**Background**

A fabrication plant welds steel housings on two turning tables, one on each side of the robot. It runs its cells itself and its own fitters repair them. It needs a floor-mounted six-axis welding robot arm. The first cells use a laser head with filler wire, and later ones an arc torch. The programme takes 2,000 arms a year.

**Goals**

- Carry 20 kg at a reach of 1,811 mm, from the first axis to the wrist centre. The load's centre of gravity may lie 100 mm ahead of the tool face and 100 mm off its axis.
- Carry another 12 kg of welding equipment at the elbow.
- Swing at least 150° either way on the floor, and tilt the wrist 120° either way with the torch's lines led inside the arm.
- Reach 150°/s on the first three axes, 300°/s on the next two and 450°/s on the last.
- Repeat a position within ±0.1 mm.
- Bring 1.2 mm filler wire to the laser's focus.
- Neither sink nor lose position when the power is off.
- Let fitters see any oil level from outside, renew any backup supply and replace any motor with the arm on its floor plate.

**Constraints**

- At most 290 kg with the laser head.
- Tool face to ISO 9409-1-80-6-M8. Floor plate with four M16 anchors on a 300 mm square.
- The torch's lines come in a conduit of 42.5 mm outside diameter.
- An existing cabinet supplies 200 V motor power, brake power and encoder signals. These, compressed air and a camera line all enter at the base.
- Weld fume and spatter: IP54, and IP67 at the wrist.
- Mechanical stops on the first three axes, to ISO 10218-1.
- The maker is a robot builder with its own foundry and gear shop. It can't age light-alloy castings, nor finish gear teeth after hardening.

The designer's answer:

**What the load asks of each joint**

The load weighs 20 × 9.81 = 196 N. The tool face lies 100 mm ahead of the tilt axis, so the load acts at √(200² + 100²) = 224 mm and J5 sees 44 N m. J4 can see the same, and J6 sees 196 × 0.1 = 20 N m.

The reach is made of 150 mm from J1 to the shoulder, a 790 mm lower arm, and a forearm of √(250² + 835²) = 872 mm from elbow to wrist centre. That is 1,812 mm. At full stretch, with that offset in line, the load hangs 1.89 m from J2 and takes 370 N m. The links add an estimated 800 N m, and the elbow equipment 12 × 9.81 × 1.0 = 118 N m.

**Where the motors and lines go**

| Choice | Taken | Rejected, and why |
|---|---|---|
| Elbow drive | Motor on the elbow: 9.6 kg, or 74 N m on J2 | Link from a shoulder motor: a parallelogram passes dead centre within 180°, and J3 swings 260° |
| J1 cables | Up the axis, with the motor 115 mm to one side | Motor on the axis: cables round a 160 mm radius must take up 0.95 m over 340° |
| Wrist drive | Two motors beside the line tunnel: 3.3 kg, or 20 N m on J3 | Two more concentric tubes round the lines: with 4 mm walls and 2 mm gaps, spindle bearings grow from 90 to about 114 mm bore |

I fit no balancer: J2's reducer is to carry the load, and has to grow for it, as the check below shows.

**Six drives**

| Axis | Motor × ratio, N m | Rated / peak, N m | Holding load, N m |
|---|---|---|---|
| J1 | 12 × 122.6 = 1,471 | 980 / 2,400 | acceleration only |
| J2 | 12 × 128.4 = 1,541 | 1,225 / 3,000 | about 1,170; 1,290 with elbow load |
| J3 | 8 × 124.4 = 995 | 470 / 1,170 | about 465 with elbow load |
| J4 | 1.2 × 70 = 84 | 60 / 150 | 44 |
| J5 | 1.2 × 73.8 = 89 | 60 / 150 | 44 |
| J6 | 1.2 × 50 = 60 | 38 / 90 | 20 |

At full stretch I estimate 220 kg m² about J1. Its peak torque gives 2,400 / 220 = 10.9 rad/s², so it reaches 150°/s in about 0.24 s.

J1 to J3 use bought cycloidal reducers, whose own angular-contact bearings carry the links. J4 to J6 use spur gears and bought hypoid pairs, because a hypoid ring leaves the middle of the joint open. Each hypoid pinion runs in one needle bearing and two preloaded taper rollers. J6 crosses the tilt axis by a lapped mitre pair.

**Backlash without finished teeth**

Spur teeth are hobbed to size before hardening. The J1 meshes have 0.04 × module of backlash, which leaves 0.09 mm at full reach. The J2 and J3 pinions stand far out between two opposite crank gears. They are cut thinner, for 0.1 × module, so that they can lie slightly off centre without binding. J2 then has 0.125 / 38.1 / 40 × 1,662 = 0.14 mm at the wrist, which the arm's weight takes up in most poses.

**Castings that stay as cast**

As-cast A356 yields at 90 MPa, and this rules the screwed joints. An M8 at 17 kN presses 246 MPa under a bare 13 mm head, but 89 MPa under an 18 mm hardened washer. That is only just below yield, and tightening scatters by more, so loss of preload is to be measured, and the washers widened if need be. Sixteen of them on a 103 mm radius hold 16 × 17 × 0.15 × 0.103 = 4.2 kN m by friction, against J2's peak of 3.0.

The lower arm is a box of 154 × 98.5 mm with 9 mm walls, 7.5 mm on its milled outer face. J2's peak torque bends it to about 20 MPa. J1's peak, sideways across a cable window, gives about 28 MPa. The notch at the window's corners and fatigue aren't in these sums, and must be added before the casting is released.

**Pieces and processes at 2,000 a year**

| Pieces | Material | Process and what it asks |
|---|---|---|
| Base; turret | Cast iron; ductile iron | Sand casting, milled; risers or chills at heavy places |
| Lower arm, elbow, forearm, wrist housing | A356 | Sand casting with cores; 1.5° draft |
| Gear and wrist covers, pinion housing, wrist body | A356 | Gravity die; compact shapes that leave a die |
| Spur gears | 16MnCr5 | Turned, hobbed, case-hardened; bores or journals ground |
| Spindle, hubs, flange, cable tube | C45 | Turned; seal tracks hardened and ground |
| J1 stop blade; lug | S235; 42CrMo4 | Milled |
| Covers, brackets | DC01, S235 | Laser-cut, most of them bent; coated |
| Shims behind the wrist's ring gears | DC01 | Laser-cut, ground to thickness |
| Battery holder and cover; bell mouth | ABS; PA6 | Injection moulding |
| Pinion cap, motor plate, clamp ring, most head pieces | 6061-T6 | Milled or turned |
| Mast, rack tube, wire guide | 304 tube | Sawn or bent |

Motors, reducers, bearings, seals, hypoid and mitre pairs, connectors and laser optics are bought.

**Stops**

J2 and J3 run into urethane buffers with steel cores. J1 has a soft steel blade under the turret that meets an alloy-steel lug in the base. Peak torque puts 2,400 / 0.134 = 17.9 kN on the blade. At the start of its root fillet, 35.5 mm away, the 26 × 26 mm section sees 217 MPa against the 225 MPa yield of S235 at this thickness. In a runaway it bends and is renewed. But at full stretch and J1's 195°/s the arm brings 220 × 3.4² / 2 = 1,270 J, and at yield the blade resists with only 225 × 26³ / 4 = 989 N m. It overlaps the lug by 13 mm and slips over it when bent by about 57°, or 1 rad, having taken up some 990 J. Meanwhile the turret moves on by 38 mm at the blade, or 0.28 rad, and a motor that still pushes at peak torque adds 2,400 × 0.28 = 670 J, which makes 1,940 J in all.

**Cables, hoses and the torch's conduit**

The harness rises through a 52 mm tube on J1. The connector's contact modules measure 37 mm across their corners, so they pass ready crimped. The harness then loops outside J2, climbs the lower arm and enters the J4 spindle, where it twists along about 350 mm: 200° / 0.35 m = 570° a metre. Motor cores cross the joints loose, because a common jacket bears that twist less well. The harness's life in it is to be tested, and more free length found if it fails.

The conduit turns in a cuff in the flange and slides through a guide in the forearm. Its stop rings allow 134 mm, and a 140° tilt needs an estimated 106 mm. The laser head's lines run outside, from a rack on the elbow.

**Laser head**

An adapter and a block carry the optics, with two dowels in each of the block's joints, so that the tool point returns after removal. The wire guide meets the beam at 50°, and its tip ends 12 mm short of the focus.

**Assembly and service**

1. Bolt the J1 reducer to the base, add cable tube and centre gear, lower the turret and fit the J1 motor.
2. Fit the J2 reducer, the lower arm and the J2 motor.
3. Build the elbow on the bench, join it at J3 and fit the J3 motor.
4. Bolt on the forearm; shim the wrist on the bench and slide it in with both its motors.
5. Lay the harness outward from the shoulder and plug it into the panel before closing the base.

The J1 to J3 motors come off from outside; the arm is propped first, because each brake leaves with its motor. The J4 motor lies behind one sheet guard, and the J5 and J6 motors come out with the wrist; the oil is drained first. Both oil baths have sight glasses, and two screws open the battery box.

**Check against the brief**

- 20 kg at 1,811 mm: to be tested. J2, at about 1,170 of 1,225 N m, and J3, at about 465 of 470 N m with the elbow load, both lie within the error of the estimated link masses. The links have to be weighed first: if J3 then passes 470 N m, it needs a larger reducer too.
- 12 kg more at the elbow: missed for continuous holding at full stretch. J2 stands about 5% above its rating, though at 43% of its peak. Before release J2 needs a reducer rated above 1,290 N m, with something in hand for the error of the link masses. Its larger case will ask for new seats in the turret and lower arm, and adds mass.
- Swing of 150°: met, 170°.
- Tilt of 120° with lines inside: met in travel, 140°; the conduit's life in that bend is to be tested. With the laser head on, tilt is held between −90° and +85°, or the head meets the forearm; whether the first cells can work within that is still to be asked of the buyer.
- Speeds: met for each axis moved alone, at 175°/s or more, 360°/s and 550°/s. J6's motor must also follow the tilt, and its 6,000 rpm gives 720°/s for both, just short of 300 + 450 together. If the buyer, not yet asked, needs both at once, J6's ratio must fall from 50 to 48.
- ±0.1 mm: to be tested. Unfinished teeth are the risk; if they fail, ground gears must be bought.
- Wire at the focus: met by geometry; the bent guide is to be checked on a gauge.
- Power off: every motor has a spring-applied brake, and four cells keep the encoder counts. J2's brake must hold 1,290 / 128.4 = 10 N m, and its rating has to be had from the motor's maker. Holding is to be tested.
- Oil level, cells and motors: met.
- Mass of 290 kg: met as drawn, 258 kg estimated; the larger J2 reducer and J1 stop may add up to 32 kg.
- Tool face, floor plate, conduit and base connections: met, with six M8 on an 80 mm circle, four M16 on a 300 mm square, a 43 mm guide for the 42.5 mm conduit, and every supply at the base panel.
- IP54 and IP67: to be tested. The forearm's flat covers have no gasket, and one would not close the room behind them, which is open to the front through the conduit's tunnel. The J5 and J6 motors and their plugs must therefore keep out dust and water by themselves. The base's panel and battery cover have no gaskets either, and the open J1 tube leads to a bare junction board, the connector's open back and the battery's solder tabs: panel and cover need gaskets, and the tube a seal round the harness that lets it twist.
- Stops: missed at J1 for a runaway at full stretch. Its blade must take up well over 1,940 J without leaving the lug before release. Within the same 38 mm that means more than 1,940 / 0.038 = 51 kN, about twice what the blade gives now, so its screws and dowel, the lug and their seats in the castings have to be worked out with it. For J2 and J3, the energy at full speed and what their buffers and cast seats can take are still to be worked out. All three axes are then to be run into their stops at full speed.

The model doesn't have these changes yet: it still shows the smaller J2 reducer in its present seats, the J1 blade that slips over the lug, and an unsealed base.

design.py (build123d, millimetres) builds the pieces and their assembly, and ends with product, the parts list, where each made piece names the folder of its shop programs. Its other words: bodies: what moves as one, the first standing still; joins: how the copies of a body hold; joints: a tree, each at 0 in the pose drawn; couples: gears, screws, belts and cables; cables: drawn only; order: each copy with the way it comes from, and how far; show: about six seconds of the product at work; stands: false if it is held, hung or bolted down; mounted: what a wall, door or bench holds; yearly: how many are made in a year; spec: the ratings, loads, sizes and flows of such a product; drives: what moves each axis; tools: tool points with their payload; harnesses: wires and cables with their ends, holds and runs, cut to length. Part 1 of 6:

FILE: design.py
"""Six-axis welding arm, 20 kg at 1811 mm, with a hollow wrist and a laser head.

Each link is drawn in its own frame: X forward, Y to the robot's left, Z up, the origin on its joint.
"""

from collections import defaultdict
from contextlib import contextmanager
from functools import cache
from math import acos, atan2, ceil, cos, degrees, dist, pi, radians, sin, sqrt, tan
from typing import NamedTuple

from build123d import *


# ---------------------------------------------------------------- axes and pose
SHOULDER_OUT, SHOULDER_UP = 150, 525
ARM_LENGTH, ELBOW_OFFSET, FOREARM_LENGTH, FLANGE_OUT = 790, 250, 835, 100
POSE = {"J1": 0, "J2": -36, "J3": -45, "J4": 0, "J5": 9, "J6": 0}
# J3 is counted against the lower arm. The controller counts it from the horizontal (J3 - J2), and this covers its 458 degrees.
LIMITS = {"J1": (-170, 170), "J2": (-100, 160), "J3": (-80, 180), "J4": (-200, 200), "J5": (-180, 180), "J6": (-450, 450)}
# These are the bare arm's limits. The controller keeps J5 within 140 either way with the wrist conduit in, and between -90 and 85 with this head on.

# ---------------------------------------------------------------- shop standards
X, Y, Z = Vector(1, 0, 0), Vector(0, 1, 0), Vector(0, 0, 1)
DRAFT, STOCK = 1.5, 3
SLOPE = tan(radians(DRAFT))
PLAY, PRESS, LEAD_IN = 0.04, 0.02, 0.5  # pilots; bearing seats; chamfers on seats and shaft ends
BACKLASH = 0.04  # of a spur mesh, in modules; each gear gives half
SEAL_RAMP = 25  # degrees, where a shaft enters a lip seal
COVER_SHEET, BRACKET_SHEET, STOUT_SHEET, PLATE = 1.52, 1.9, 3.04, 4.76
SHIM = 0.5  # nominal; picked at assembly in steps of 0.02
PITCH = {3: 0.5, 4: 0.7, 5: 0.8, 6: 1, 8: 1.25, 10: 1.5, 12: 1.75, 16: 2, 20: 1.5}
TAP_DRILL = {3: 2.5, 4: 3.3, 5: 4.2, 6: 5, 8: 6.8, 10: 8.5, 12: 10.2, 20: 18.5}
CLEARANCE = {3: 3.4, 4: 4.5, 5: 5.5, 6: 6.6, 8: 9, 10: 11, 12: 13.5, 16: 18}
COUNTERBORE = {3: 6.5, 4: 8, 5: 10, 6: 11, 8: 15, 10: 18, 12: 20}
CAP_HEAD = {3: (5.5, 2.5), 4: (7, 3), 5: (8.5, 4), 6: (10, 5), 8: (13, 6), 10: (16, 8), 12: (18, 10)}  # ISO 4762: head, key
HEX_HEAD = {12: (18, 7.5), 16: (24, 10)}  # ISO 4017: flats, height
HARD_WASHERS = {5: (10, 1), 6: (14, 2), 8: (18, 2), 10: (21.5, 2)}  # outside, thickness; captive, where the screws of a main joint bear on aluminium
NOTCH = 3.175  # a gauge blade lies in the two notches of a joint when it stands at zero


class Cut(NamedTuple):
    """Like machined features: drill, tap, ream, spot (flat-bottomed), pocket, seat (a fit), bore (a fit without chamfer), groove, slot or face.

    d of a slot is (width, height), and that of a face may be.
    """
    kind: str
    spots: list
    out: Vector
    d: float
    depth: float

    def at(self, place):
        return self._replace(spots=[point(place, p) for p in self.spots], out=direction(place, self.out))


class Dowel(NamedTuple):
    """A pin, two diameters long, across a joint's face; out points from the piece that it is pressed into.

    slot: the other piece takes it in a slot along this way, the line to the joint's pilot or first pin, so that their distance is free.
    """
    spot: Vector
    out: Vector
    d: int
    slot: Vector = None

    def at(self, place):
        return self._replace(spot=point(place, self.spot), out=direction(place, self.out), slot=self.slot and direction(place, self.slot))

    def tight(self):
        return Cut("ream", [self.spot], self.out, self.d, self.d + 1.5)

    def sliding(self, depth=None):
        hole = Cut("ream", [self.spot], -self.out, self.d, depth or self.d)
        if self.slot is None:
            return hole
        along = abs(direction(seat(self.spot, hole.out), X).dot(self.slot)) > 0.5
        return hole._replace(kind="slot", d=(self.d + 1, self.d + PLAY / 2)[::1 if along else -1])


class Bolts(NamedTuple):
    """A set of cap screws. spots lie in the joint's face; grip is what they clamp; sunk is the depth of the counterbore."""
    spots: list
    out: Vector
    d: int
    length: int
    grip: float
    sunk: float = 0
    washers: bool = False

    def at(self, place):
        return self._replace(spots=[point(place, p) for p in self.spots], out=direction(place, self.out))

    def heads(self, above=0):
        return [p + self.out * (self.grip + above) for p in self.spots]

    def through(self):
        room = HARD_WASHERS[self.d][0] + 0.5 if self.washers else COUNTERBORE[self.d]
        counterbores = [Cut("spot", self.heads(self.sunk), self.out, room, self.sunk)] if self.sunk else []
        return counterbores + [Cut("drill", self.heads(), self.out, CLEARANCE[self.d], self.grip + 0.5)]

    def nutted(self, wall):
        """The same screws where they come out of a wall behind the joint, and take nuts."""
        return self._replace(spots=[p - self.out * wall for p in self.spots], grip=wall)

    def tapped(self, wall=0):
        """wall: the thread runs right through a wall so thick."""
        return [Cut("tap", self.spots, self.out, self.d, ceil(max(self.length - self.grip, wall) + 2 * PITCH[self.d]))]


# ---------------------------------------------------------------- places
def point(place, p):
    return (place * Pos(Vector(p))).position


def direction(place, way):
    return Vector([round(v, 9) for v in point(place, way) - place.position])


def across(axis, at):
    """The sketch plane across an axis. Its coordinates are (Y, Z) across X, (X, Z) across Y and (X, Y) across Z."""
    return Plane.YZ.offset(at) if axis.X else Plane.XZ.offset(-at) if axis.Y else Plane.XY.offset(at)


def spots(axis, at, pairs):
    return [across(axis, at).from_local_coords(p) for p in pairs]


def polar(r, angles, centre=(0, 0)):
    return [(centre[0] + r * cos(radians(a)), centre[1] + r * sin(radians(a))) for a in angles]


def every(count, start=0):
    return [start + 360 * k / count for k in range(count)]


def grid(us, vs):
    return [(u, v) for u in us for v in vs]


def oblong(u0, u1, v0, v1):
    return [(u0, v0), (u1, v0), (u1, v1), (u0, v1)]


def octagon(width, corner):
    a, b = width / 2, width / 2 - corner
    return [(a, -b), (a, b), (b, a), (-b, a), (-a, b), (-a, -b), (-b, -a), (b, -a)]


def inset(corners, by):
    """A convex outline, drawn anticlockwise, with every side moved inward."""
    moved = []
    for before, here, after in zip(corners[-1:] + corners[:-1], corners, corners[1:] + corners[:1]):
        a, b = (Z.cross(Vector(q) - Vector(p)).normalized() for p, q in ((before, here), (here, after)))
        moved.append(tuple(Vector(here) + (a + b) * (by / (1 + a.dot(b))))[:2])
    return moved


def seat(origin, out, x=None):
    """The place of a piece whose own Z points along out."""
    return Plane(origin=Vector(origin), x_dir=x or (Y if abs(out.X) > 0.9 else X), z_dir=out).location


def faced(out, at, centre, size, stock=12):
    """A machined face at a coordinate, cleared over a circle or a rectangle."""
    return Cut("face", [spots(out, at, [centre])[0] + out * stock], out, size, stock)


def sunk(kind, out, mouth, floor, d, *centres):
    """Round features between two coordinates."""
    return Cut(kind, spots(out, mouth, centres or [(0, 0)]), out, d, abs(mouth - floor))


def dowel_pair(out, at, centres, d=6):
    """Two dowels of one joint; the second lies in a slot that points at the first."""
    first, second = spots(out, at, centres)
    return [Dowel(first, out, d), Dowel(second, out, d, (first - second).normalized())]


# ---------------------------------------------------------------- features
def outline(axis, at, corners, r=0):
    """A sketch of straight sides; real corners are rounded by r, and the slight ridges of a parting line are not."""
    with BuildSketch() as flat:
        Polygon(*corners, align=None)
        if r:
            ways = [(Vector(b) - Vector(a)).normalized() for a, b in zip(corners[-1:] + corners, corners + corners[:1])]
            sharp = [Vector(c) for c, a, b in zip(corners, ways, ways[1:]) if a.get_angle(b) > 12]
            fillet([v for v in flat.vertices() if any((Vector(v) - c).length < 0.01 for c in sharp)], r)
    face = flat.sketch.face()
    return across(axis, at) * (face if face.normal_at().Z > 0 else -face)


def prism(axis, start, end, corners, r=0, mode=Mode.ADD):
    extrude(outline(axis, start, corners, r), amount=end - start, dir=axis, mode=mode)


def skin(axis, rows, mode=Mode.ADD):
    """A faceted body through rows of (coordinate, corners, corner radius)."""
    loft([outline(axis, *row) for row in rows], ruled=True, mode=mode)


def spun(half, place=Location(), mode=Mode.ADD):
    """A body of revolution from the corners (radius, height) of its half section."""
    revolve(place * outline(Y, 0, half), Axis(place.position, direction(place, Z)), mode=mode)


def rod(axis, start, end, d, *centres, mode=Mode.ADD):
    with BuildSketch(across(axis, start)) as circles:
        with Locations(*(centres or [(0, 0)])):
            Circle(d / 2)
    extrude(circles.sketch, amount=end - start, dir=axis, mode=mode)


def drafted(axis, parting, ends, corners, r, edge=0):
    """A cast block that tapers from the parting to each of its ends, where its edges are rounded."""
    with BuildPart() as block:
        face = outline(axis, parting, corners, r)
        for end in ends:
            way = axis * (1 if end > parting else -1)
            extrude(face if face.normal_at().dot(way) > 0 else -face, amount=abs(end - parting), taper=DRAFT)
        if edge:
            fillet([e for e in block.edges() if any(all(abs(Vector(v).dot(axis) - end) < 0.01 for v in e.vertices()) for end in ends)], edge)
    return block.part


def barrel(place, r, low, high, edge):
    """A cast round boss with draft both ways from its own z = 0."""
    with BuildPart() as boss:
        spun([(0, low), (r + SLOPE * low, low), *[(r, 0)] * bool(low and high), (r - SLOPE * high, high), (0, high)])
        fillet([e for e in boss.edges().filter_by(GeomType.CIRCLE) if abs(e.arc_center.Z) > 0.01], edge)
    return place * boss.part


def inside_corners(part):
    """The concave edges of a solid."""
    solid, sides = part.solid(), defaultdict(list)
    for face in solid.faces():
        for edge in face.edges():
            sides[edge].append(face)
    corners = ShapeList()
    for edge, faces in sides.items():
        a, b = (face.normal_at(edge @ 0.5) for face in (faces[0], faces[-1]))
        if a.get_angle(b) > 25 and solid.is_inside(edge @ 0.5 + (a - b).normalized() * 0.1):
            corners.append(edge)
    return corners


def cutter(cut):
    """What one tool takes away, below its own z = 0."""
    with BuildPart() as tool:
        if cut.kind == "slot":
            with BuildSketch():
                SlotOverall(max(cut.d), min(cut.d), rotation=90 * (cut.d[1] > cut.d[0]))
            extrude(amount=-cut.depth)
        elif isinstance(cut.d, tuple):
            Box(*cut.d, cut.depth, align=(Align.CENTER, Align.CENTER, Align.MAX))
        else:
            r, z = cut.d / 2, -cut.depth
            wall = [(r + LEAD_IN, 0), (r, -LEAD_IN), (r, z)] if cut.kind == "seat" else [(r, 0), (r, z)]
            if cut.kind in ("tap", "ream"):
                r, deeper = (TAP_DRILL[cut.d] / 2, 2 * PITCH[cut.d]) if cut.kind == "tap" else (r - 0.1, 1)
                wall += [(r, z), (r, z - deeper)]
                z -= deeper
            spun([(0, 0), *wall, (0, z - r * tan(radians(20)) * (cut.kind in ("drill", "tap", "ream")))])
    return tool.part


def machine(cuts):
    tools = [cutter(cut).solid() for cut in cuts]
    add([seat(p, cut.out) * tool for cut, tool in zip(cuts, tools) for p in cut.spots], mode=Mode.SUBTRACT)


def machined(blank, cuts, spigot=None):
    """spigot: (out, coordinate, centre, diameter) of one that stays where the blank is faced all round it."""
    with BuildPart() as part:
        add(blank)
        if spigot:
            out, at, centre, d = spigot
            spun(oblong(d / 2, 300, 0, 30), seat(spots(out, at, [centre])[0], out), Mode.SUBTRACT)
        machine(cuts)
    return part.part


def contour(steps, inside=False):
    """Corners (radius, z) of a turned face from steps [z0, (d, z1), (d, z2) ...], with a chamfer on every outer corner. A seal's track (d, z, nose) starts with a ramp from that diameter."""
    corners, side, z0 = [], -1 if inside else 1, steps[0]
    for k, (d, z1, *nose) in enumerate(steps[1:], 1):
        for z, way, beside in ((z0, 1, steps[k - 1][0] if k > 1 else None), (z1, -1, steps[k + 1][0] if k + 1 < len(steps) else None)):
            free = (beside is None or side * (d - beside) > 2 * LEAD_IN) and d >= 8
            if nose and way > 0:
                corners += [(nose[0] / 2, z), (d / 2, z + round((d - nose[0]) / 2 / tan(radians(SEAL_RAMP))))]
            else:
                corners += [(d / 2 - side * LEAD_IN, z), (d / 2, z + way * LEAD_IN)][::way] if free else [(d / 2, z)]
        z0 = z1
    return corners


def turned(outside, inside=None):
    spun(contour(outside) + (contour(inside, True)[::-1] if inside else [(0, outside[-1][1]), (0, outside[0])]))


class Teeth(NamedTuple):
    module: float
    count: int
    start: float
    end: float
    thinned: float = BACKLASH / 2  # in modules

    @property
    def tip(self):
        return self.module * (self.count + 2)

    @property
    def thinning(self):
        return self.thinned * self.module


def involute(pitch, thickness, radii):
    """Radius and half the tooth's angle along a flank of 20 degrees, from its thickness on the pitch circle."""
    leans = [acos(min(pitch * cos(radians(20)) / r, 1)) for r in radii]
    return [(r, degrees(thickness / (2 * pitch) + tan(radians(20)) - radians(20) - tan(lean) + lean)) for r, lean in zip(radii, leans)]


def gear_outline(teeth):
    """The first tooth lies on +X."""
    pitch, tip, step = teeth.module * teeth.count / 2, teeth.tip / 2 + 0.05, 360 / teeth.count
    root = pitch - 1.25 * teeth.module
    low = max(pitch * cos(radians(20)), root + 0.2)
    flank = involute(pitch, pi * teeth.module / 2 - teeth.thinning, (root, low, (low + pitch) / 2, pitch, (pitch + tip) / 2, tip))
    with BuildLine() as tooth:
        near, far = ([polar(r, [side * angle])[0] for r, angle in flank] for side in (-1, 1))
        for corners in (near, far):
            Line(*corners[:2])
            ThreePointArc(*corners[1:4])
            ThreePointArc(*corners[3:])
        Line(near[-1], far[-1])
        Line(far[0], polar(root, [step - flank[0][1]])[0])
    return Wire([edge.rotate(Axis.Z, angle) for angle in every(teeth.count) for edge in tooth.edges()])


def toothed(teeth):
    gaps = Pos(0, 0, teeth.start) * Face(Wire.make_circle(teeth.tip / 2 + 1), [gear_outline(teeth)])
    extrude(gaps, amount=teeth.end - teeth.start, dir=Z, clean=False, mode=Mode.SUBTRACT)


def meshing(phase, driver, follower, toward):
    """The angle of a follower's first tooth, from the driver's, their tooth counts and the line of centres."""
    return toward + 180 + ((toward - phase) * driver + 180) / follower


KEYS = {11: (4, 1.5), 12: (4, 1.5), 17: (5, 2), 19: (6, 2.5), 24: (8, 3)}  # DIN 6885 by shaft: width, height above the shaft


def keyway(shaft, start, end):
    width, above = KEYS[shaft]
    prism(Z, start, end, oblong(0, shaft / 2 + above + 0.3, -width / 2, width / 2), mode=Mode.SUBTRACT)


def key(shaft, start, end):
    width, above = KEYS[shaft]
    with BuildSketch(across(X, 0)) as slot:
        with Locations((0, (start + end) / 2)):
            SlotOverall(end - start, width - 0.02, rotation=90)
    extrude(slot.sketch, amount=shaft / 2 + above)


def folded(axis, start, end, middle, thickness, inner=None):
    """Sheet bent along a middle line, with an inner radius of one thickness unless another is given."""
    with BuildSketch(across(axis, start)) as section:
        with BuildLine():
            FilletPolyline(*middle, radius=(inner or thickness) + thickness / 2)
        trace(line_width=thickness)
    extrude(section.sketch, amount=end - start, dir=axis)


def pierce(*sets):
    """Laser-cut clearance holes."""
    for bolts in sets:
        machine([Cut("spot", bolts.heads(0.5), bolts.out, CLEARANCE[bolts.d] + 0.4, bolts.grip + 1)])


def piped(corners, bend, d, bore=0):
    """A tube along straight lengths with round bends."""
    with BuildLine() as way:
        FilletPolyline(*corners, radius=bend)
    with BuildSketch(Plane(origin=corners[0], z_dir=Vector(corners[1]) - Vector(corners[0]))) as section:
        Circle(d / 2)
        if bore:
            Circle(bore / 2, mode=Mode.SUBTRACT)
    sweep(section.sketch, path=way.wire())


# ---------------------------------------------------------------- cycloidal reducers (bought
class Reducer(NamedTuple):
    """z = 0 is the carrier's mounting face. Two cranks move two lobed discs, half a turn apart, in the ring of pins of the case."""
    case_d: float
    case_from: float
    case_to: float
    spigot_d: float
    carrier_d: float
    bore: float
    flange: float
    disc: float
    carrier_to: float
    pins: int
    pin_circle: float
    pin_d: float
    throw: float
    crank_d: float
    module: float
    sun: int
    wheel: int
    carrier_bolts: Bolts
    case_bolts: Bolts
    carrier_dowels: tuple = ()
    case_dowels: tuple = ()

    @property
    def cranks(self):
        return polar(self.module * (self.sun + self.wheel) / 2, (0, 180))

    @property
    def pillars(self):
        return [(v, u) for u, v in self.cranks]

    @property
    def teeth(self):
        return Teeth(self.module, self.wheel, self.carrier_to + 2, self.carrier_to + 11)

    @property
    def ratio(self):
        return self.pins * self.wheel / self.sun


CARRIER_ANGLES, FACE_RING = [a for a in every(12) if a % 180], 105  # bore of the O-ring on a carrier and under a shoulder motor
SPIGOT, MAIN_BEARING, CORD = 8, 9, 2  # case spigot's length, main bearing's width, O-ring cord
GROOVE_DEPTH, GROOVE_WIDTH = 1.6, 2.7
J1_REDUCER = Reducer(250, 8, 81, 200, 184, 66, 25, 11, 66, 52, 200, 6, 1.3, 26, 1.25, 60, 42,
                     Bolts(spots(Z, 0, polar(70, CARRIER_ANGLES)), -Z, 12, 35, 21, 4),
                     Bolts(spots(Z, 81, polar(116.5, (30, 45, *range(135, 286, 15)))), Z, 10, 45, 29, 30))
J2_REDUCER = Reducer(222, 9, 62, 192, 162, 42, 26, 10, 62, 40, 176, 7, 1.5, 28, 1.25, 19, 61,
                     Bolts(spots(Z, 0, polar(67, [a + half for half in (0, 180) for a in (20, 68, 90, 112, 160)])), -Z, 12, 60, 45, 15),
                     Bolts(spots(Z, 62, polar(103, every(16, 11.25))), Z, 8, 55, 41, 28, True),
                     [Dowel(Vector(67, 0, 0), -Z, 8, X)], [Dowel(Vector(103, 0, 62), Z, 8, X)])
J3_REDUCER = Reducer(166, 7, 52, 142, 116, 36, 23, 8, 52, 40, 128, 5, 1.1, 20, 1, 18, 56,
                     Bolts(spots(Z, 0, polar(42, CARRIER_ANGLES)), -Z, 10, 25, 12, washers=True),
                     Bolts(spots(Z, 52, polar(77, every(12, 15))), Z, 6, 45, 32, 40, True),
                     [Dowel(Vector(47, 0, 0), -Z, 8, X)], [Dowel(Vector(77, 0, 52), Z, 6, X)])


def make_reducer_case(unit):
    top, r = unit.case_to + SPIGOT, unit.spigot_d / 2
    groove = unit.case_to + SPIGOT / 2
    with BuildPart() as case:
        turned([unit.case_from, (unit.case_d, unit.case_to), (unit.spigot_d - PLAY, top)],
               [unit.case_from, (unit.pin_circle + 1, unit.carrier_to), (2 * unit.cranks[0][0] + unit.teeth.tip + 2, top)])
        spun(oblong(r - GROOVE_DEPTH, r + 1, groove - GROOVE_WIDTH / 2, groove + GROOVE_WIDTH / 2), mode=Mode.SUBTRACT)
        rod(Z, unit.flange + 0.2, unit.flange + 2 * unit.disc - 0.2, unit.pin_d, *polar(unit.pin_circle / 2, every(unit.pins)))
        machine([*unit.case_bolts.tapped(), *[dowel.tight() for dowel in unit.case_dowels]])
    return case.part


def make_reducer_carrier(unit, more=()):
    r = (FACE_RING + CORD) / 2
    with BuildPart() as carrier:
        turned([0, (unit.carrier_d - PLAY, unit.flange)], [0, (unit.bore, unit.flange)])
        rod(Z, unit.flange, unit.flange + 2 * unit.disc, unit.crank_d, *unit.pillars)
        spun(oblong(unit.bore / 2, (unit.carrier_d - PLAY) / 2, unit.flange + 2 * unit.disc, unit.carrier_to))
        rod(Z, unit.flange - 12, unit.carrier_to, unit.crank_d - 6, *unit.cranks, mode=Mode.SUBTRACT)
        spun(oblong(r - GROOVE_WIDTH / 2, r + GROOVE_WIDTH / 2, 0, GROOVE_DEPTH), mode=Mode.SUBTRACT)
        machine([*unit.carrier_bolts.tapped(), *[dowel.tight() for dowel in unit.carrier_dowels], *more])
    return carrier.part


def make_reducer_disc(unit):
    lobes, edge = unit.pins - 1, []
    for k in range(10 * lobes):
        a = 2 * pi * k / (10 * lobes)
        ring, crank = Vector(cos(a), sin(a)) * (unit.pin_circle / 2), Vector(cos(unit.pins * a), sin(unit.pins * a)) * unit.throw
        edge.append(ring - crank - (ring - crank * unit.pins).normalized() * (unit.pin_d / 2 + 0.15))
    with BuildPart() as disc:
        lobed = Face(Wire([Edge.make_three_point_arc(edge[k - 1], edge[k], edge[k + 1]) for k in range(0, len(edge), 2)]))
        extrude(Pos(0, 0, 0.5) * lobed, amount=unit.disc - 1, dir=Z)
        rod(Z, 0, unit.disc, unit.bore + 4, mode=Mode.SUBTRACT)
        rod(Z, 0, unit.disc, unit.crank_d, *unit.cranks, mode=Mode.SUBTRACT)
        rod(Z, 0, unit.disc, unit.crank_d + 4, *unit.pillars, mode=Mode.SUBTRACT)
    return disc.part


def make_reducer_crank(unit):
    with BuildPart() as crank:
        extrude(Pos(0, 0, unit.teeth.start) * Face(gear_outline(unit.teeth)), amount=unit.teeth.end - unit.teeth.start, dir=Z)
        rod(Z, unit.flange - 11.9, unit.teeth.start, unit.crank_d - 6.1)
        for k, side in enumerate((1, -1)):
            rod(Z, unit.flange + k * unit.disc + 0.5, unit.flange + (k + 1) * unit.disc - 0.5, unit.crank_d - 0.1, (side * unit.throw, 0))
    return crank.part


def make_reducer_bearing(unit):
    """Angular-contact main bearing: its ring of balls is drawn as one band"""
    bore, outside = (unit.carrier_d - PLAY) / 2, (unit.pin_circle + 0.9) / 2
    with BuildPart() as bearing:
        spun([(bore, 0), (bore + 2, 0), (outside - 2, 2), (outside, 2), (outside, MAIN_BEARING), (outside - 2, MAIN_BEARING), (bore + 2, MAIN_BEARING - 2), (bore, MAIN_BEARING - 2)])
    return bearing.part


# ---------------------------------------------------------------- servo motors (bought
class Motor(NamedTuple):
    """z = 0 is the flange's face, the shaft points to -Z, and the sockets of the large motors lie on +X."""
    square: float
    corner: float
    length: float
    flange: float
    pilot: float
    pilot_length: float
    bolt_circle: float
    bolt: int
    shaft: float
    shaft_length: float
    shaft_screw: int
    brake: float
    newton_metres: float

    def bolts(self, length):
        return Bolts(spots(Z, 0, polar(self.bolt_circle / 2, every(4, 45))), Z, self.bolt, length, self.flange)

    def seat(self):
        """Its floor squeezes an O-ring against the end of the pilot."""
        return sunk("seat", Z, 0, -self.pilot_length - GROOVE_DEPTH, self.pilot)

    def shaft_thread(self):
        return Cut("tap", [Z * -self.shaft_length], -Z, self.shaft_screw, 3 * self.shaft_screw)

    def sockets(self):
        """Power and brake."""
        return [Cut("spot", [Vector(self.square / 2 + SOCKET_PAD, 0, z)], X, d, 7) for z, d in ((self.length - 27, 23), (32, 12))]


SOCKET_PAD, CAP_PLATE, CAP_HEIGHT, SMALL_CAP, SHIELD_RIDGE = 11, 10, 46, 28, 38
SHOULDER_MOTOR = Motor(130, 38, 212, 12, 110, 5, 145, 8, 24, 40, 6, 42, 12)
ELBOW_MOTOR = SHOULDER_MOTOR._replace(length=153, shaft=19, newton_metres=8)
WRIST_MOTOR = Motor(60, 17.5, 98, 7, 50, 2.5, 70, 5, 11, 30, 4, 30, 1.2)
ENCODER_SOCKET = Cut("spot", [Vector(52, 0, 26)], X, 12, 7)


def make_motor_stator(motor):
    seam = motor.length - motor.brake
    with BuildPart() as stator:
        prism(Z, 0, motor.flange, octagon(motor.square, motor.square / 20), 3)
        for start, end, back in ((motor.flange, 51, 0), (51, seam, 1.5), (seam, seam + 1, 2.5), (seam + 1, motor.length, 0.5)):  # end shield, laminations, seam, brake housing
            prism(Z, start, end, inset(octagon(motor.square, motor.corner), back), 2)
        if motor is not WRIST_MOTOR:
            prism(Z, motor.flange, SHIELD_RIDGE, octagon(motor.square, motor.corner - 7), 2)
            rod(Z, motor.flange, SHIELD_RIDGE, 14.6, *polar(motor.bolt_circle / 2, every(4, 45)), mode=Mode.SUBTRACT)  # scallops over the screws
        spun([(0, 0), *contour([-motor.pilot_length, (motor.pilot - PLAY, 1)])[::-1], (0, -motor.pilot_length)])
        rod(Z, -motor.pilot_length, motor.length, motor.shaft + 6.1, mode=Mode.SUBTRACT)  # bearings and shaft seal
        rod(Z, 16, seam - 10, 0.55 * motor.square, mode=Mode.SUBTRACT)
        rod(Z, seam + 4, motor.length, 0.8 * motor.square, mode=Mode.SUBTRACT)
        machine(motor.bolts(0).through())
        if motor is not WRIST_MOTOR:
            for socket, half in zip(motor.sockets(), (21, 16)):
                z = socket.spots[0].Z
                prism(X, motor.square / 2 - 2, motor.square / 2 + SOCKET_PAD, oblong(-half, half, z - half, z + half), 4)
                with Locations([seat(p, X) for p in spots(X, socket.spots[0].X - 1.5, inset(oblong(-half, half, z - half, z + half), 4.5))]):
                    add(make_screw(3, 4))
            machine(motor.sockets())
    return stator.part


def make_motor_rotor(motor):
    seam = motor.length - motor.brake
    with BuildPart() as rotor:
        turned([-motor.shaft_length, (motor.shaft - 0.02, -10), (motor.shaft + 6, 16.1), (0.55 * motor.square - 1, seam - 10.1), (motor.shaft + 6, motor.length - 2),
                (8, motor.length + 11), (0.4 * motor.square, motor.length + 13)])  # shaft, magnets, brake hub and code disc
        key(motor.shaft, 2 - motor.shaft_length, -12)
        machine([motor.shaft_thread()])
    return rotor.part


def make_motor_brake(motor):
    """Spring-applied: coil housing, armature, friction disc and end plate."""
    r, bore, z = 0.4 * motor.square, motor.shaft / 2 + 3.05, motor.length - motor.brake + 4
    coil = z + motor.brake - 20
    with BuildPart() as brake:
        spun([(bore, z), (r, z), (r, coil), (r - 2, coil), (r - 2, coil + 4), (r - 6, coil + 4), (r - 6, coil + 8), (r - 2, coil + 8), (r - 2, coil + 11), (bore, coil + 11)])
    return brake.part


CAP_SCREWS = [*spots(Z, CAP_PLATE - 4, polar(57, (20, 110, 200, 290))), *spots(Z, CAP_PLATE + 10, polar(45, every(4, 45)))]


def make_encoder_cap():
    """The red end plate and pulse coder housing of a large motor; z = 0 is the end of the stator."""
    plate = octagon(SHOULDER_MOTOR.square, SHOULDER_MOTOR.corner)
    with BuildPart() as cap:
        skin(Z, [(0, plate, 3), (CAP_PLATE - 3, plate, 3), (CAP_PLATE, inset(plate, 4), 3)])
        prism(Z, CAP_PLATE, CAP_PLATE + 10, oblong(-37, 37, -37, 37), 5)
        skin(Z, [(CAP_PLATE, octagon(84, 29), 8), (CAP_HEIGHT - 8, octagon(82, 28), 8), (CAP_HEIGHT, octagon(70, 23), 8)])
        prism(X, 30, ENCODER_SOCKET.spots[0].X - ENCODER_SOCKET.depth, oblong(-15, 15, CAP_PLATE - 2, 40), 3)
        rod(Z, 0, CAP_HEIGHT - 5, 60, mode=Mode.SUBTRACT)
        machine([Cut("spot", [p + Z * 4 for p in CAP_SCREWS[:4]], Z, COUNTERBORE[4], 4), Cut("spot", CAP_SCREWS, Z, 4, 5.5)])
    return cap.part


def make_encoder_socket():
    x, _, z = ENCODER_SOCKET.spots[0]
    square = oblong(-14, 14, z - 14, z + 14)
    with BuildPart() as socket:
        prism(X, x - ENCODER_SOCKET.depth, x, square, 3)
        with Locations([seat(p, X) for p in spots(X, x - 1.5, inset(square, 3.5))]):
            add(make_screw(3, 4))
        machine([ENCODER_SOCKET])
    return socket.part


SMALL_SOCKETS = {name: sunk("spot", Z, SMALL_CAP + 2, SMALL_CAP - 7, 12, (x, 0)) for name, x in (("power", -12), ("encoder", 12))}  # M12, IP67
M12_INSERT = 8


def make_small_encoder_cap():
    plate = octagon(WRIST_MOTOR.square, WRIST_MOTOR.corner)
    with BuildPart() as cap:
        skin(Z, [(0, plate, 2), (SMALL_CAP - 4, inset(plate, 1), 2), (SMALL_CAP, inset(plate, 4), 2)])
        rod(Z, 0, 19, 44, mode=Mode.SUBTRACT)
        for x, y, z in (socket.spots[0] for socket in SMALL_SOCKETS.values()):
            rod(Z, SMALL_CAP, z, 20, (x, y))
        machine(SMALL_SOCKETS.values())
        for socket in SMALL_SOCKETS.values():
            spun(oblong(0, M12_INSERT / 2, -socket.depth, -0.2), Pos(socket.spots[0]))
    return cap.part


def make_encoder_board(d):
    with BuildPart() as board:
        rod(Z, 15, 16.6, d)
        prism(Z, 13.6, 15, oblong(6, 14, -4, 4))
        prism(Z, 16.6, 18, oblong(-6, 6, -6, 6))
    return board.part


POWER_PLUG, SMALL_PLUG = (32, 23, 46, 50), (19, 12, 28, 36)  # barrel, thread, height of the bend, leg


def make_angled_plug(d, thread, height, leg):
    """A circular plug with a coupling nut; its cable leaves along +X."""
    with BuildPart() as plug:
        piped([(0, 0, 1), (0, 0, height), (leg - 1, 0, height)], 0.45 * d, 0.84 * d)
        turned([-6, (thread, 0), (d, 0.5 * height)])
        rod(Z, -6, 0, thread - 3, mode=Mode.SUBTRACT)
        rod(Z, 3, 0.5 * height, d / 14, *polar(d / 2, every(20, 9)), mode=Mode.SUBTRACT)
        rod(X, leg - 0.55 * d, leg, d, (0, height))
    return plug.part


# ---------------------------------------------------------------- standard parts
def hexagon(flats):
    return polar(flats / sqrt(3), every(6))


def shank(d, length):
    tip = min(0.12 * d, 0.6)
    return [(0, -length), (d / 2 - tip, -length), (d / 2, tip - length), (d / 2, 0)]


def make_screw(d, length):
    head, flats = CAP_HEAD[d]
    with BuildPart() as screw:
        spun([*shank(d, length), (head / 2, 0), (head / 2, 0.9 * d), (head / 2 - 0.1 * d, d), (0, d)])
        prism(Z, 0.45 * d, d, hexagon(flats), mode=Mode.SUBTRACT)
    return screw.part


def make_washer_screw(d, length):
    """z = 0 is the face of its washer."""
    outside, thickness = HARD_WASHERS[d]
    with BuildPart() as screw:
        add(Pos(0, 0, thickness) * make_screw(d, length))
        rod(Z, 0, thickness, outside)
    return screw.part


def make_hex_bolt(d, length):
    flats, height = HEX_HEAD[d]
    with BuildPart() as bolt:
        prism(Z, 0, height, hexagon(flats))
        spun([(0, 0), (flats / 2, 0), (0.6 * flats, 0.08 * flats), (0.6 * flats, height - 0.08 * flats), (flats / 2, height), (0, height)], mode=Mode.INTERSECT)
        spun([*shank(d, length), (0, 0)])
    return bolt.part


def make_slotted_screw(d, length):
    with BuildPart() as screw:
        spun([*shank(d, length), (d, 0), (d, 0.45 * d), (0.8 * d, 0.6 * d), (0, 0.6 * d)])
        prism(Z, 0.3 * d, d, oblong(-2 * d, 2 * d, -0.6, 0.6), mode=Mode.SUBTRACT)
    return screw.part


def make_set_screw(d, length):
    with BuildPart() as screw:
        spun([*shank(d, length), (0, 0)])
        prism(Z, -d / 2, 0, hexagon(d / 2), mode=Mode.SUBTRACT)
    return screw.part


def make_nylon_nut():
    """ISO 7040, M6."""
    with BuildPart() as nut:
        prism(Z, 0, 7, hexagon(10))
        spun([(3, 0), (5, 0), (5.8, 0.6), (5.8, 4.6), (4.7, 5.2), (4, 7), (3, 7)], mode=Mode.INTERSECT)
    return nut.part


CLINCH_HOLE = 8.75


def make_clinch_nut():
    with BuildPart() as nut:
        spun([(3, -2.2), (CLINCH_HOLE / 2 + 0.05, -2.2), (CLINCH_HOLE / 2 + 0.05, 0), (5.5, 0), (5.5, 4.1), (3, 4.1)])
    return nut.part


def make_ring(bore, outside, width):
    """Washers and bearing rings, on z = 0."""
    with BuildPart() as ring:
        spun(oblong(bore / 2, outside / 2, 0, width))
        if width > 4:
            chamfer([e for e in ring.edges().filter_by(GeomType.CIRCLE)], 0.4)
    return ring.part


def make_anchor_bolt():
    """With its spring washer as one"""
    _, outside, thickness = SPRING_WASHER
    with BuildPart() as bolt:
        add(Pos(0, 0, -thickness) * make_ring(*SPRING_WASHER))
        prism(X, 0, outside, [(-1.2, -thickness), (0, -thickness), (1.2, 0), (0, 0)], mode=Mode.SUBTRACT)
        add(make_hex_bolt(16, ANCHOR_GRIP))
    return bolt.part


BEARINGS = {"698": (8, 11.6, 19, 6), "6814": (70, 77, 90, 10), "71818": (90, 99, 115, 13)}  # bore, between the rings, outside, width


def ball_row(size, play=0, mode=Mode.ADD):
    _, between, _, width = BEARINGS[size]
    with Locations((0, 0, width / 2)):
        Torus(between / 2 + 0.15 * width, width / 4 + play, mode=mode)


def make_inner_ring(size):
    bore, between, _, width = BEARINGS[size]
    with BuildPart() as ring:
        add(make_ring(bore, between, width))
        ball_row(size, 0.01, Mode.SUBTRACT)
    return ring.part


def make_outer_ring(size):
    """With its balls, cage and shields as one band"""
    _, between, outside, width = BEARINGS[size]
    shoulder = 0.4 * between + 0.6 * outside
    with BuildPart() as ring:
        add(make_ring(shoulder, outside, width))
        spun(oblong(between / 2 + 0.05, shoulder / 2 + 0.5, 0.6, width - 0.6))
        ball_row(size)
    return ring.part


WAVE_WASHERS = {"698": (15.4, 18.7, 0.2, 1, 1.8), "6814": (81, 89.4, 0.5, 2, 3.5)}  # bore, outside, thickness, fitted and free height


def make_wave_washer(size):
    """It preloads the sliding outer ring of a ball bearing, and is drawn 0.1 into that ring."""
    bore, outside, thickness, fitted, _ = WAVE_WASHERS[size]
    pitch, rise = (bore + outside) / 4, fitted + 0.1 - thickness
    wave = [(k * pitch / 8, rise * (1 - cos(k * pi / 4)) / 2) for k in range(-10, 11)]
    with BuildSketch(across(Y, -outside)) as section:
        with BuildLine():
            under, over = (Spline(*[(x, z + up) for x, z in wave]) for up in (0, thickness))
            for end in (0, 1):
                Line(under @ end, over @ end)
        make_face()
    with BuildPart() as washer:
        extrude(section.sketch, amount=2 * outside, dir=Y)
        spun(oblong(bore / 2, outside / 2, -1, fitted + 1), mode=Mode.INTERSECT)
    return washer.part


class Taper(NamedTuple):
    """A taper roller bearing: z = 0 is the back of its cone, and z = width the back of its cup."""
    bore: float
    outside: float
    width: float
    cone: float
    cup: float
    race: float
    angle: float

    def raceway(self, z, gap=0):
        return self.race / 2 + (self.width - z) * tan(radians(self.angle)) - gap, z


TAPERS = {"30202": Taper(15, 35, 11.75, 11, 10, 26.6, 13), "32005": Taper(25, 47, 15, 15, 11.5, 37.4, 16)}
NEEDLE, NEEDLE_RACE = (22, 30, 16), (17, 22, 23)
NEEDLE_JOURNAL = NEEDLE[0] - PRESS  # h5: the needles keep their play when the seat has closed the ring


def make_cone(size):
    """With its rollers and cage as one band"""
    taper = TAPERS[size]
    r, rib, low, high = taper.bore / 2, taper.race / 2 - 1, taper.width - taper.cup, taper.cone - 1
    with BuildPart() as cone:
        spun([(r, 0.4), (r + 0.4, 0), (rib, 0), (rib, 1), taper.raceway(low, 0.05), taper.raceway(high, 0.05), (r + 3, high), (r + 3, taper.cone), (r + 0.4, taper.cone), (r, taper.cone - 0.4)])
    return cone.part


def make_cup(size):
    taper = TAPERS[size]
    r, low = taper.outside / 2, taper.width - taper.cup
    with BuildPart() as cup:
        spun([taper.raceway(low), (r - 0.4, low), (r, low + 0.4), (r, taper.width - 0.4), (r - 0.4, taper.width), taper.raceway(taper.width)])
    return cup.part


def make_needle_bearing():
    """With its needles as one band"""
    bore, outside, width = NEEDLE
    with BuildPart() as ring:
        add(make_ring(bore + 2.5, outside, width))
        spun(oblong(bore / 2 + 0.03, bore / 2 + 2, 2, width - 2))
    return ring.part


LIP_SEALS = {55: (55, 65, 6), 58: (58, 72, 8), 85: (85, 95, 5), 100: (100, 115, 9)}
END_WASHERS = {16: (4.3, 16, 2), 20: (5.3, 20, 2), 30: (6.4, 30, 3)}
O_RINGS = {"Tube": (65.5, CORD), "Face": (FACE_RING, CORD), "Pilot": (45, CORD), "Grease": (8, CORD), "J1 case": (196.5, CORD), "J2 case": (188.5, CORD), "J3 case": (138.5, CORD),
           "Spindle": (86, CORD), "J5 hub": (94, CORD), "J3 motor": (ELBOW_MOTOR.pilot, CORD), "Outer roller": (99, 1), "Inner roller": (75, 1)}


def make_lip_seal(shaft, outside, width):
    r, rim = shaft / 2, outside / 2
    with BuildPart() as seal:
        spun([(r + 0.6, 0), (rim, 0), (rim, width), (rim - 1.4, width), (rim - 1.4, 1.6), (r + 2, 1.6), (r + 2, width - 1), (r + 0.6, width - 1), (r - 0.2, width - 2), (r + 0.6, 2)])
    return seal.part


def make_o_ring(bore, cord):
    with BuildPart() as ring:
        Torus(bore / 2 + cord / 2, cord / 2)
    return ring.part


def make_dowel(d, length):
    with BuildPart() as dowel:
        turned([0, (d, length)])
    return dowel.part


def make_screw_plug():
    with BuildPart() as plug:
        spun([*shank(10, 8), (7, 0), (7, 3), (0, 3)])
        prism(Z, -2, 3, hexagon(5), mode=Mode.SUBTRACT)
    return plug.part


def make_sight_glass():
    with BuildPart() as glass:
        prism(Z, 0, 6, hexagon(24), 1)
        spun([*shank(20, 8), (8, 0), (8, 6.5), (5, 7.5), (0, 8)])
    return glass.part


def make_eye_bolt():
    """DIN 580, M10."""
    with BuildPart() as eye:
        with Locations(seat((0, 0, 24), Y)):
            Torus(17.5, 5)
        spun([*shank(10, 17), (12.5, 0), (12.5, 4), (7, 9), (0, 9)])
    return eye.part


BUFFER_D, BUFFER_HEIGHT, BUFFER_CORE, BUFFER_SUNK, BUFFER_GRIP = 54, 20, 34, 20, 28


def make_stop_buffer():
    """A urethane tyre bonded on a steel core, which goes on below z = 0 into a bore of the arm."""
    with BuildPart() as buffer:
        turned([-BUFFER_SUNK, (BUFFER_CORE - PLAY, 0.5), (BUFFER_D, BUFFER_HEIGHT - 1), (BUFFER_CORE, BUFFER_HEIGHT)],
               [-BUFFER_SUNK, (CLEARANCE[12], BUFFER_GRIP - BUFFER_SUNK), (COUNTERBORE[12], BUFFER_HEIGHT)])
    return buffer.part


def plugged(out, at, centre, passage, d=10, stock=6, thread=15, face=None):
    """Spot face, thread and passage for a screw plug or a sight glass."""
    mouth = spots(out, at, [centre])
    return [Cut("spot", [mouth[0] + out * stock], out, face or d + 10, stock), Cut("tap", mouth, out, d, thread), Cut("drill", mouth, out, TAP_DRILL[d], passage)]


# A hypoid pinion runs in a needle bearing under its head, and in two taper rollers, face to face, which take its thrust
# A shim between their cups and the housing's shoulder sets its mounting distance, and a ground spacer between the cups the preload.
# A second shim leaves the stack 0.05 proud of its bore, and a screwed retainer clamps it on the shoulder: 7 kN or more, against 3.4 kN of peak thrust.
THRUST, NEEDLE_BACK = TAPERS["30202"], -17


class PinionStack(NamedTuple):
    """Places along a pinion, from the middle of its pair of taper rollers."""
    middle: float

    @property
    def shoulder(self):
        return self.middle + THRUST.width + SHIM

    @property
    def mouth(self):
        return self.middle - THRUST.width - SHIM

    def cuts(self, *seats):
        steps = (("bore", self.mouth, self.shoulder, THRUST.outside),
                 ("spot", self.shoulder, NEEDLE_BACK, NEEDLE[1] + 0.5), ("bore", NEEDLE_BACK, NEEDLE_BACK + NEEDLE[2], NEEDLE[1] - 2 * PRESS))
        return [Cut(kind, [point(place, Z * start) for place in seats], direction(seats[0], -Z), d, end - start) for kind, start, end, d in steps]


J4_STACK, WRIST_STACK, RETAINER_BORE = PinionStack(-34), PinionStack(-79), 26

# A tie bracket stands on z = 0; the harness lies along X on its tongue.
TIE_HEIGHT, TIE_AT = 15, 27
TIE_BOLTS = Bolts(spots(Z, 0, [(0, -13), (0, 13)]), Z, 5, 10, BRACKET_SHEET)
TIE_SEAT = [sunk("spot", Z, 8, 0, 46, (2, 0)), *TIE_BOLTS.tapped(9)]


def make_tie_bracket():
    t = BRACKET_SHEET
    with BuildPart() as bracket:
        folded(Y, -19, 19, [(-7, t / 2), (11, t / 2), (11, TIE_HEIGHT - t / 2), (38, TIE_HEIGHT - t / 2)], t)
        for side in (-1, 1):
            prism(Z, 0, TIE_HEIGHT, [(21, side * 20), (21, side * 6), (33, side * 6), (33, side * 9), (39, side * 9), (39, side * 20)], mode=Mode.SUBTRACT)
        pierce(TIE_BOLTS)
    return bracket.part


# ---------------------------------------------------------------- base
BASE_SQUARE, BASE_HEIGHT, BASE_TOP, BASE_WALL, BASE_CEILING = 343, 250, 296, 12, 221
FOOT_HEIGHT, FOOT_FROM, ANCHORS = 22, 74, grid((-150, 150), (-150, 150))
ANCHOR_WASHER, SPRING_WASHER = (17, 30, 3), (16.2, 27.4, 3.5)  # ISO 7089, DIN 127 B
ANCHOR_GRIP = FOOT_HEIGHT + ANCHOR_WASHER[2] + SPRING_WASHER[2]  # the anchor bolts are drawn as far as the cell's floor plate
PANEL_X, PANEL_WINDOW, BOX_TOP = -162, oblong(-86, 86, 38, 186), 206
J1_SEAT = seat((0, 0, 244), Z)
PANEL_BOLTS = Bolts(spots(X, PANEL_X, grid((-97, 97), (38, 190))), -X, 8, 16, PLATE)
LOCK_WASHER = 6.4, 11, 1.6
EARTH_BOLT = Bolts(spots(X, PANEL_X, [(-97, 66)]), -X, 6, 16, PLATE + LOCK_WASHER[2])
LUG_X, LUG_FOOT, LUG_FLOOR = 122, (38, 88), 232  # the pocket that holds the steel J1 stop lug
LUG_BOLTS = Bolts(spots(Z, LUG_FLOOR, grid([LUG_X], (-28, 28))), Z, 10, 20, 7, 11)
GREASE_WAY = (-83, 0)  # each reducer's grease goes in on one side of its discs and out on the other
J1_DRAIN = plugged(-X, -147, (0, 232), 67)
BASE_CUTS = [
    faced(-Z, 0, (0, 0), (500, 500)),
    sunk("slot", -Z, 0, 14, (24, 2 * FOOT_FROM + 28), (PANEL_X - 8, 0)),  # relief between the rear feet
    sunk("ream", -Z, 0, 14, 12, (150, 112), (-150, -112)),  # for the dowels of the floor plate
    *J1_REDUCER.carrier_bolts.at(J1_SEAT).through(),
    faced(Z, BASE_HEIGHT, (0, 0), 254, 28),
    sunk("seat", Z, BASE_HEIGHT, J1_SEAT.position.Z, J1_REDUCER.carrier_d),
    sunk("pocket", Z, J1_SEAT.position.Z, BASE_CEILING - 2, 96),
    sunk("slot", Z, BASE_HEIGHT + 3, LUG_FLOOR, LUG_FOOT, (LUG_X, 0)), *LUG_BOLTS.tapped(),
    sunk("drill", Z, J1_SEAT.position.Z, 231, 6, GREASE_WAY), sunk("slot", Z, BASE_HEIGHT + 3, BASE_HEIGHT - 1, (24, NOTCH), (-140, 0)),
    sunk("spot", Z, FOOT_HEIGHT + 4, FOOT_HEIGHT, 34, *ANCHORS),
    sunk("drill", -Z, 0, FOOT_HEIGHT + 2, CLEARANCE[16], *ANCHORS),
    faced(-X, PANEL_X, (0, 176), (400, 300)),
    *PANEL_BOLTS.tapped(), *EARTH_BOLT.tapped(), sunk("tap", -X, PANEL_X, PANEL_X + 14, 8, (119, 58)), *J1_DRAIN,
]


@cache
def base_body():
    r, top = BASE_SQUARE / 2, BASE_HEIGHT + 2
    with BuildPart() as body:
        spun([(0, -STOCK), (r, -STOCK), (BASE_TOP / 2, top), (0, top)])
        fillet(body.edges().sort_by(Axis.Z)[-1], 7)
        prism(Y, -r, r, [(-164, -STOCK), (161, -STOCK), (155, top + 1), (-158, top + 1)], mode=Mode.INTERSECT)
        add(drafted(Z, -STOCK, [BOX_TOP], oblong(PANEL_X - 8, -40, -114, 114), 14, 5))
        foot = drafted(Z, -STOCK, [FOOT_HEIGHT + 1.5], [(FOOT_FROM, FOOT_FROM), (r - 14, FOOT_FROM), (r, FOOT_FROM + 14), (r, r - 12), (r - 12, r), (FOOT_FROM + 14, r), (FOOT_FROM, r - 14)], 6, 3)
        with PolarLocations(0, 4):
            add(foot)
        fillet([e for e in inside_corners(body.part) if e.center().Z < BASE_CEILING], 6)
        add(drafted(Z, FOOT_HEIGHT - 4, [70], oblong(PANEL_X - 5, -95, 95, 130), 4, 2))  # pad for a cable clamp
    return body.part


@cache
def base_room():
    with BuildPart() as room:
        spun([(0, -10), (BASE_SQUARE / 2 - BASE_WALL, -10), (BASE_TOP / 2 + 2 - BASE_WALL, BASE_CEILING), (0, BASE_CEILING)])
        fillet(room.edges().sort_by(Axis.Z)[-1], 20)
        prism(Y, -200, 200, [(-152, -10), (146, -10), (141, BASE_HEIGHT), (-146, BASE_HEIGHT)], mode=Mode.INTERSECT)
        prism(X, PANEL_X - 15, -60, PANEL_WINDOW, 10)
        rod(Z, BASE_CEILING - 1, BASE_HEIGHT + 8, 88)
    return room.part


def casting(body, room, cuts):
    with BuildPart() as part:
        add(body)
        add(room, mode=Mode.SUBTRACT)
        machine(cuts)
    return part.part


def make_base():
    return casting(base_body(), base_room(), BASE_CUTS)


# ---------------------------------------------------------------- turret
TABLE_R, TABLE_FROM, TABLE_TO = 145, 325, 360
CHEEK_R, CHEEK_FROM, CHEEK_TO = 113, -90, 22
SHOULDER = (SHOULDER_OUT, SHOULDER_UP)
J1_PINION_TEETH, CENTRE_TEETH = Teeth(J1_REDUCER.module, 43, -40.5, -25), Teeth(J1_REDUCER.module, 141, 347, 358)
J1_MOTOR_Y = CENTRE_TEETH.module * (J1_PINION_TEETH.count + CENTRE_TEETH.count) / 2
J1_MOTOR_SEAT = seat((0, J1_MOTOR_Y, 385), Z, Y)
J2_MOTOR_SEAT = seat((SHOULDER_OUT, -22, SHOULDER_UP), Y, -Z)
J2_ON_ARM = seat((0, -82, 0), -Y)
J2_SEAT = Pos(SHOULDER_OUT, 0, SHOULDER_UP) * J2_ON_ARM
MOTOR_RECESS, GEAR_CEILING, TUBE_TOP = 178, 361, 382
RIB_BACK, RIB_FRONT, RIB_TOP = -70, -44, 425  # it carries the cable cover, and is the J2 buffer's rear stop

TURRET_COVER_BOLTS = Bolts(spots(X, RIB_BACK, [(-50, 411), (14, 411)]), -X, 6, 12, STOUT_SHEET)
TIE_ANGLE_BOLTS = Bolts(spots(Z, RIB_TOP, [(-56, -50), (-56, 2)]), Z, 5, 10, BRACKET_SHEET)
STOP_BOLTS, STOP_DOWEL, STOP_PIN_OUT = Bolts(spots(Z, TABLE_FROM, grid([-140], (-29, 29))), -Z, 12, 35, 17), (-140, 0), 8
LOOP_GUARD_BOLT = Bolts(spots(X, RIB_BACK, [(-79, 415)]), -X, 6, 12, STOUT_SHEET)
TURRET_EYES = Cut("tap", spots(Z, TABLE_TO - 3, [(-160, 20), (-160, -20)]), Z, 10, 20)
LOOP_TIE, SHOULDER_TIE = seat((-14, -147, TABLE_TO - 6), Z, (X - Y).normalized()), seat((112, 78, TABLE_TO - 4), Z, Y)
J1_CASE_BOLTS = J1_REDUCER.case_bolts.at(J1_SEAT)
J1_INLET, J1_VENT = plugged(Y, 184, (0, 364), 42), plugged(Z, 389, (-84, 0), 30)
J2_OUTLET = plugged(Z, 625, (SHOULDER_OUT - 40, -60), 80, stock=12)
TURRET_CUTS = [
    faced(-Z, TABLE_FROM, (20, 20), (600, 560)),
    sunk("seat", -Z, TABLE_FROM, GEAR_CEILING, J1_REDUCER.spigot_d),
    sunk("seat", -Z, GEAR_CEILING, GEAR_CEILING + 12, 90 + PRESS),  # the bearing slides in it, under a wave washer
    sunk("seat", -Z, GEAR_CEILING + 12, TUBE_TOP + 1, 72),
    faced(Z, J1_MOTOR_SEAT.position.Z, (0, 150), (230, 220)),
    faced(Z, RIB_TOP, (-58, -30), (90, 260)),
    SHOULDER_MOTOR.seat().at(J1_MOTOR_SEAT),
    sunk("pocket", Z, -6, -53, 62).at(J1_MOTOR_SEAT),
    J1_CASE_BOLTS.through()[0], Cut("drill", J1_CASE_BOLTS.spots, -Z, CLEARANCE[10], J1_CASE_BOLTS.grip + 0.5),
    *SHOULDER_MOTOR.bolts(25).at(J1_MOTOR_SEAT).tapped(),
    Cut("spot", [p + Z * 5 for p in TURRET_EYES.spots], Z, 30, 5), TURRET_EYES,
    *[cut.at(place) for place in (LOOP_TIE, SHOULDER_TIE) for cut in TIE_SEAT],
    *TIE_ANGLE_BOLTS.tapped(), *STOP_BOLTS.tapped(), sunk("ream", -Z, TABLE_FROM, TABLE_FROM + 24.5 - STOP_PIN_OUT, 12, STOP_DOWEL),
    *J2_OUTLET,
    sunk("slot", Z, SHOULDER_UP + CHEEK_R + 5, SHOULDER_UP + CHEEK_R, (NOTCH, 22), (SHOULDER_OUT, CHEEK_FROM + 8)),
    faced(-Y, CHEEK_FROM, SHOULDER, 2 * CHEEK_R + 6),
    sunk("seat", Z, 8, 0, J2_REDUCER.carrier_d).at(J2_SEAT),
    sunk("pocket", Z, 70, 0, MOTOR_RECESS).at(J2_MOTOR_SEAT),
    SHOULDER_MOTOR.seat().at(J2_MOTOR_SEAT),
    *J2_REDUCER.carrier_bolts.at(J2_SEAT).through(), *[dowel.at(J2_SEAT).sliding() for dowel in J2_REDUCER.carrier_dowels],
    *SHOULDER_MOTOR.bolts(25).at(J2_MOTOR_SEAT).tapped(),
    faced(-X, RIB_BACK, (-30, 447), (260, 100)), *TURRET_COVER_BOLTS.tapped(), *LOOP_GUARD_BOLT.tapped(),
    *J1_INLET, *J1_VENT,
]


@cache
def turret_table():
    def ridged(top, far=200):
        """Across X: top and bottom fall away from the parting at Y = 0."""
        low = TABLE_FROM - 5.5
        return [(0, low), (far, low + SLOPE * far), (far, top - SLOPE * far), (0, top), (-far, top - SLOPE * far), (-far, low + SLOPE * far)]

    with BuildPart() as table:
        rod(Z, 310, 370, 2 * TABLE_R)
        prism(Z, 310, 370, [(40, CHEEK_FROM + 1), (181, CHEEK_FROM + 1), (184, 0), (181, 108), (40, 108)], 8)
        prism(Z, 310, 370, [(-100, -42), (-100, 42), (-177, 42), (-179, 0), (-177, -42)], 8)
        prism(Z, 310, 370, [(-50, -120), (-40, -167), (8, -167), (18, -120)], 8)
        fillet(inside_corners(table.part), 12)
        prism(X, -200, 200, ridged(TABLE_TO), mode=Mode.INTERSECT)
    return table.part


@cache
def turret_body():
    with BuildPart() as dome:  # over the centre gear
        spun([(0, 340), (112, 340), (105, 376), (94, 397), (0, 397)])
        prism(X, -120, 120, [(-120, 335), (120, 335), (120, 387), (0, 395), (-120, 368)], mode=Mode.INTERSECT)
    with BuildPart() as pad:  # under the J1 motor
        skin(Y, [(0, oblong(-73, 73, 321, 392), 6), (156, oblong(-69, 69, 326, 388), 6), (186, oblong(-62, 62, 350, 387), 6)])
    with BuildPart() as front:  # the slanted front wall
        add(drafted(Y, 0, [CHEEK_FROM + 2, 104], [(150, 326), (185.5, 326), (255, 486), (222, 500)], 7))
        prism(X, 100, 300, [(-100, 320), (103, 320), (103, 350), (86, 366), (CHEEK_TO - 1, 505), (-100, 505)], mode=Mode.INTERSECT)
    with BuildPart() as cheek:
        spun([(0, CHEEK_FROM - STOCK), (CHEEK_R - 1, CHEEK_FROM - STOCK), (CHEEK_R + 1.5, 0), (CHEEK_R - 2, 12), (CHEEK_R - 10, CHEEK_TO), (0, CHEEK_TO)], seat((SHOULDER_OUT, 0, SHOULDER_UP), Y))
    with BuildPart() as body:
        add([turret_table(), dome.part, pad.part, front.part, cheek.part])
        add(drafted(Y, 0, [CHEEK_FROM + 3], [(44, 345), (180, 345), (236, 480), (150, 520), (44, 520)], 8))
        add(drafted(Y, 0, [CHEEK_FROM, 30], oblong(RIB_BACK - 4, RIB_FRONT, 345, RIB_TOP + 4), 6))
        add(drafted(Y, 0, [-60, 4], oblong(SHOULDER_OUT + 17, SHOULDER_OUT + 53, 600, SHOULDER_UP + CHEEK_R + 4), 6, 2))  # pad on top of the cheek
        add(drafted(Y, 0, [CHEEK_FROM + 2, 4], oblong(SHOULDER_OUT - 11, SHOULDER_OUT + 11, 600, SHOULDER_UP + CHEEK_R + 5), 5, 2))  # mastering pad; it reaches the parting
        add(drafted(Y, -62, [CHEEK_FROM], oblong(165, 213, 322, 386), 5))  # the J2 buffer's front stop
        fillet([e for e in inside_corners(body.part) if e.center().Z > SHOULDER_UP], 3)
    return body.part


@cache
def turret_room():
    with BuildPart() as room:
        spun([(0, 310), (96, 310), (95, GEAR_CEILING - STOCK), (32, GEAR_CEILING - STOCK), (32, TUBE_TOP), (41, TUBE_TOP), (42, 400), (0, 400)])
        spun([(0, -78), (47, -78), (49, STOCK), (MOTOR_RECESS / 2 - 4, STOCK), (MOTOR_RECESS / 2 - STOCK, 50), (0, 50)], J2_MOTOR_SEAT)
        prism(Y, -62, 30, [(112, 366), (165, 366), (181, 404), (112, 404)], 8)  # pocket under the cheek
        prism(Y, -12, 30, oblong(SHOULDER_OUT - 24, SHOULDER_OUT + 24, 390, 460), 6)  # way for the brake plug
    return room.part


def make_turret():
    return casting(turret_body(), turret_room(), TURRET_CUTS)


# ---------------------------------------------------------------- lower arm
ARM_PARTING, ARM_INSIDE, ARM_OUTSIDE, ARM_WALL = -130, -112, -212, 9
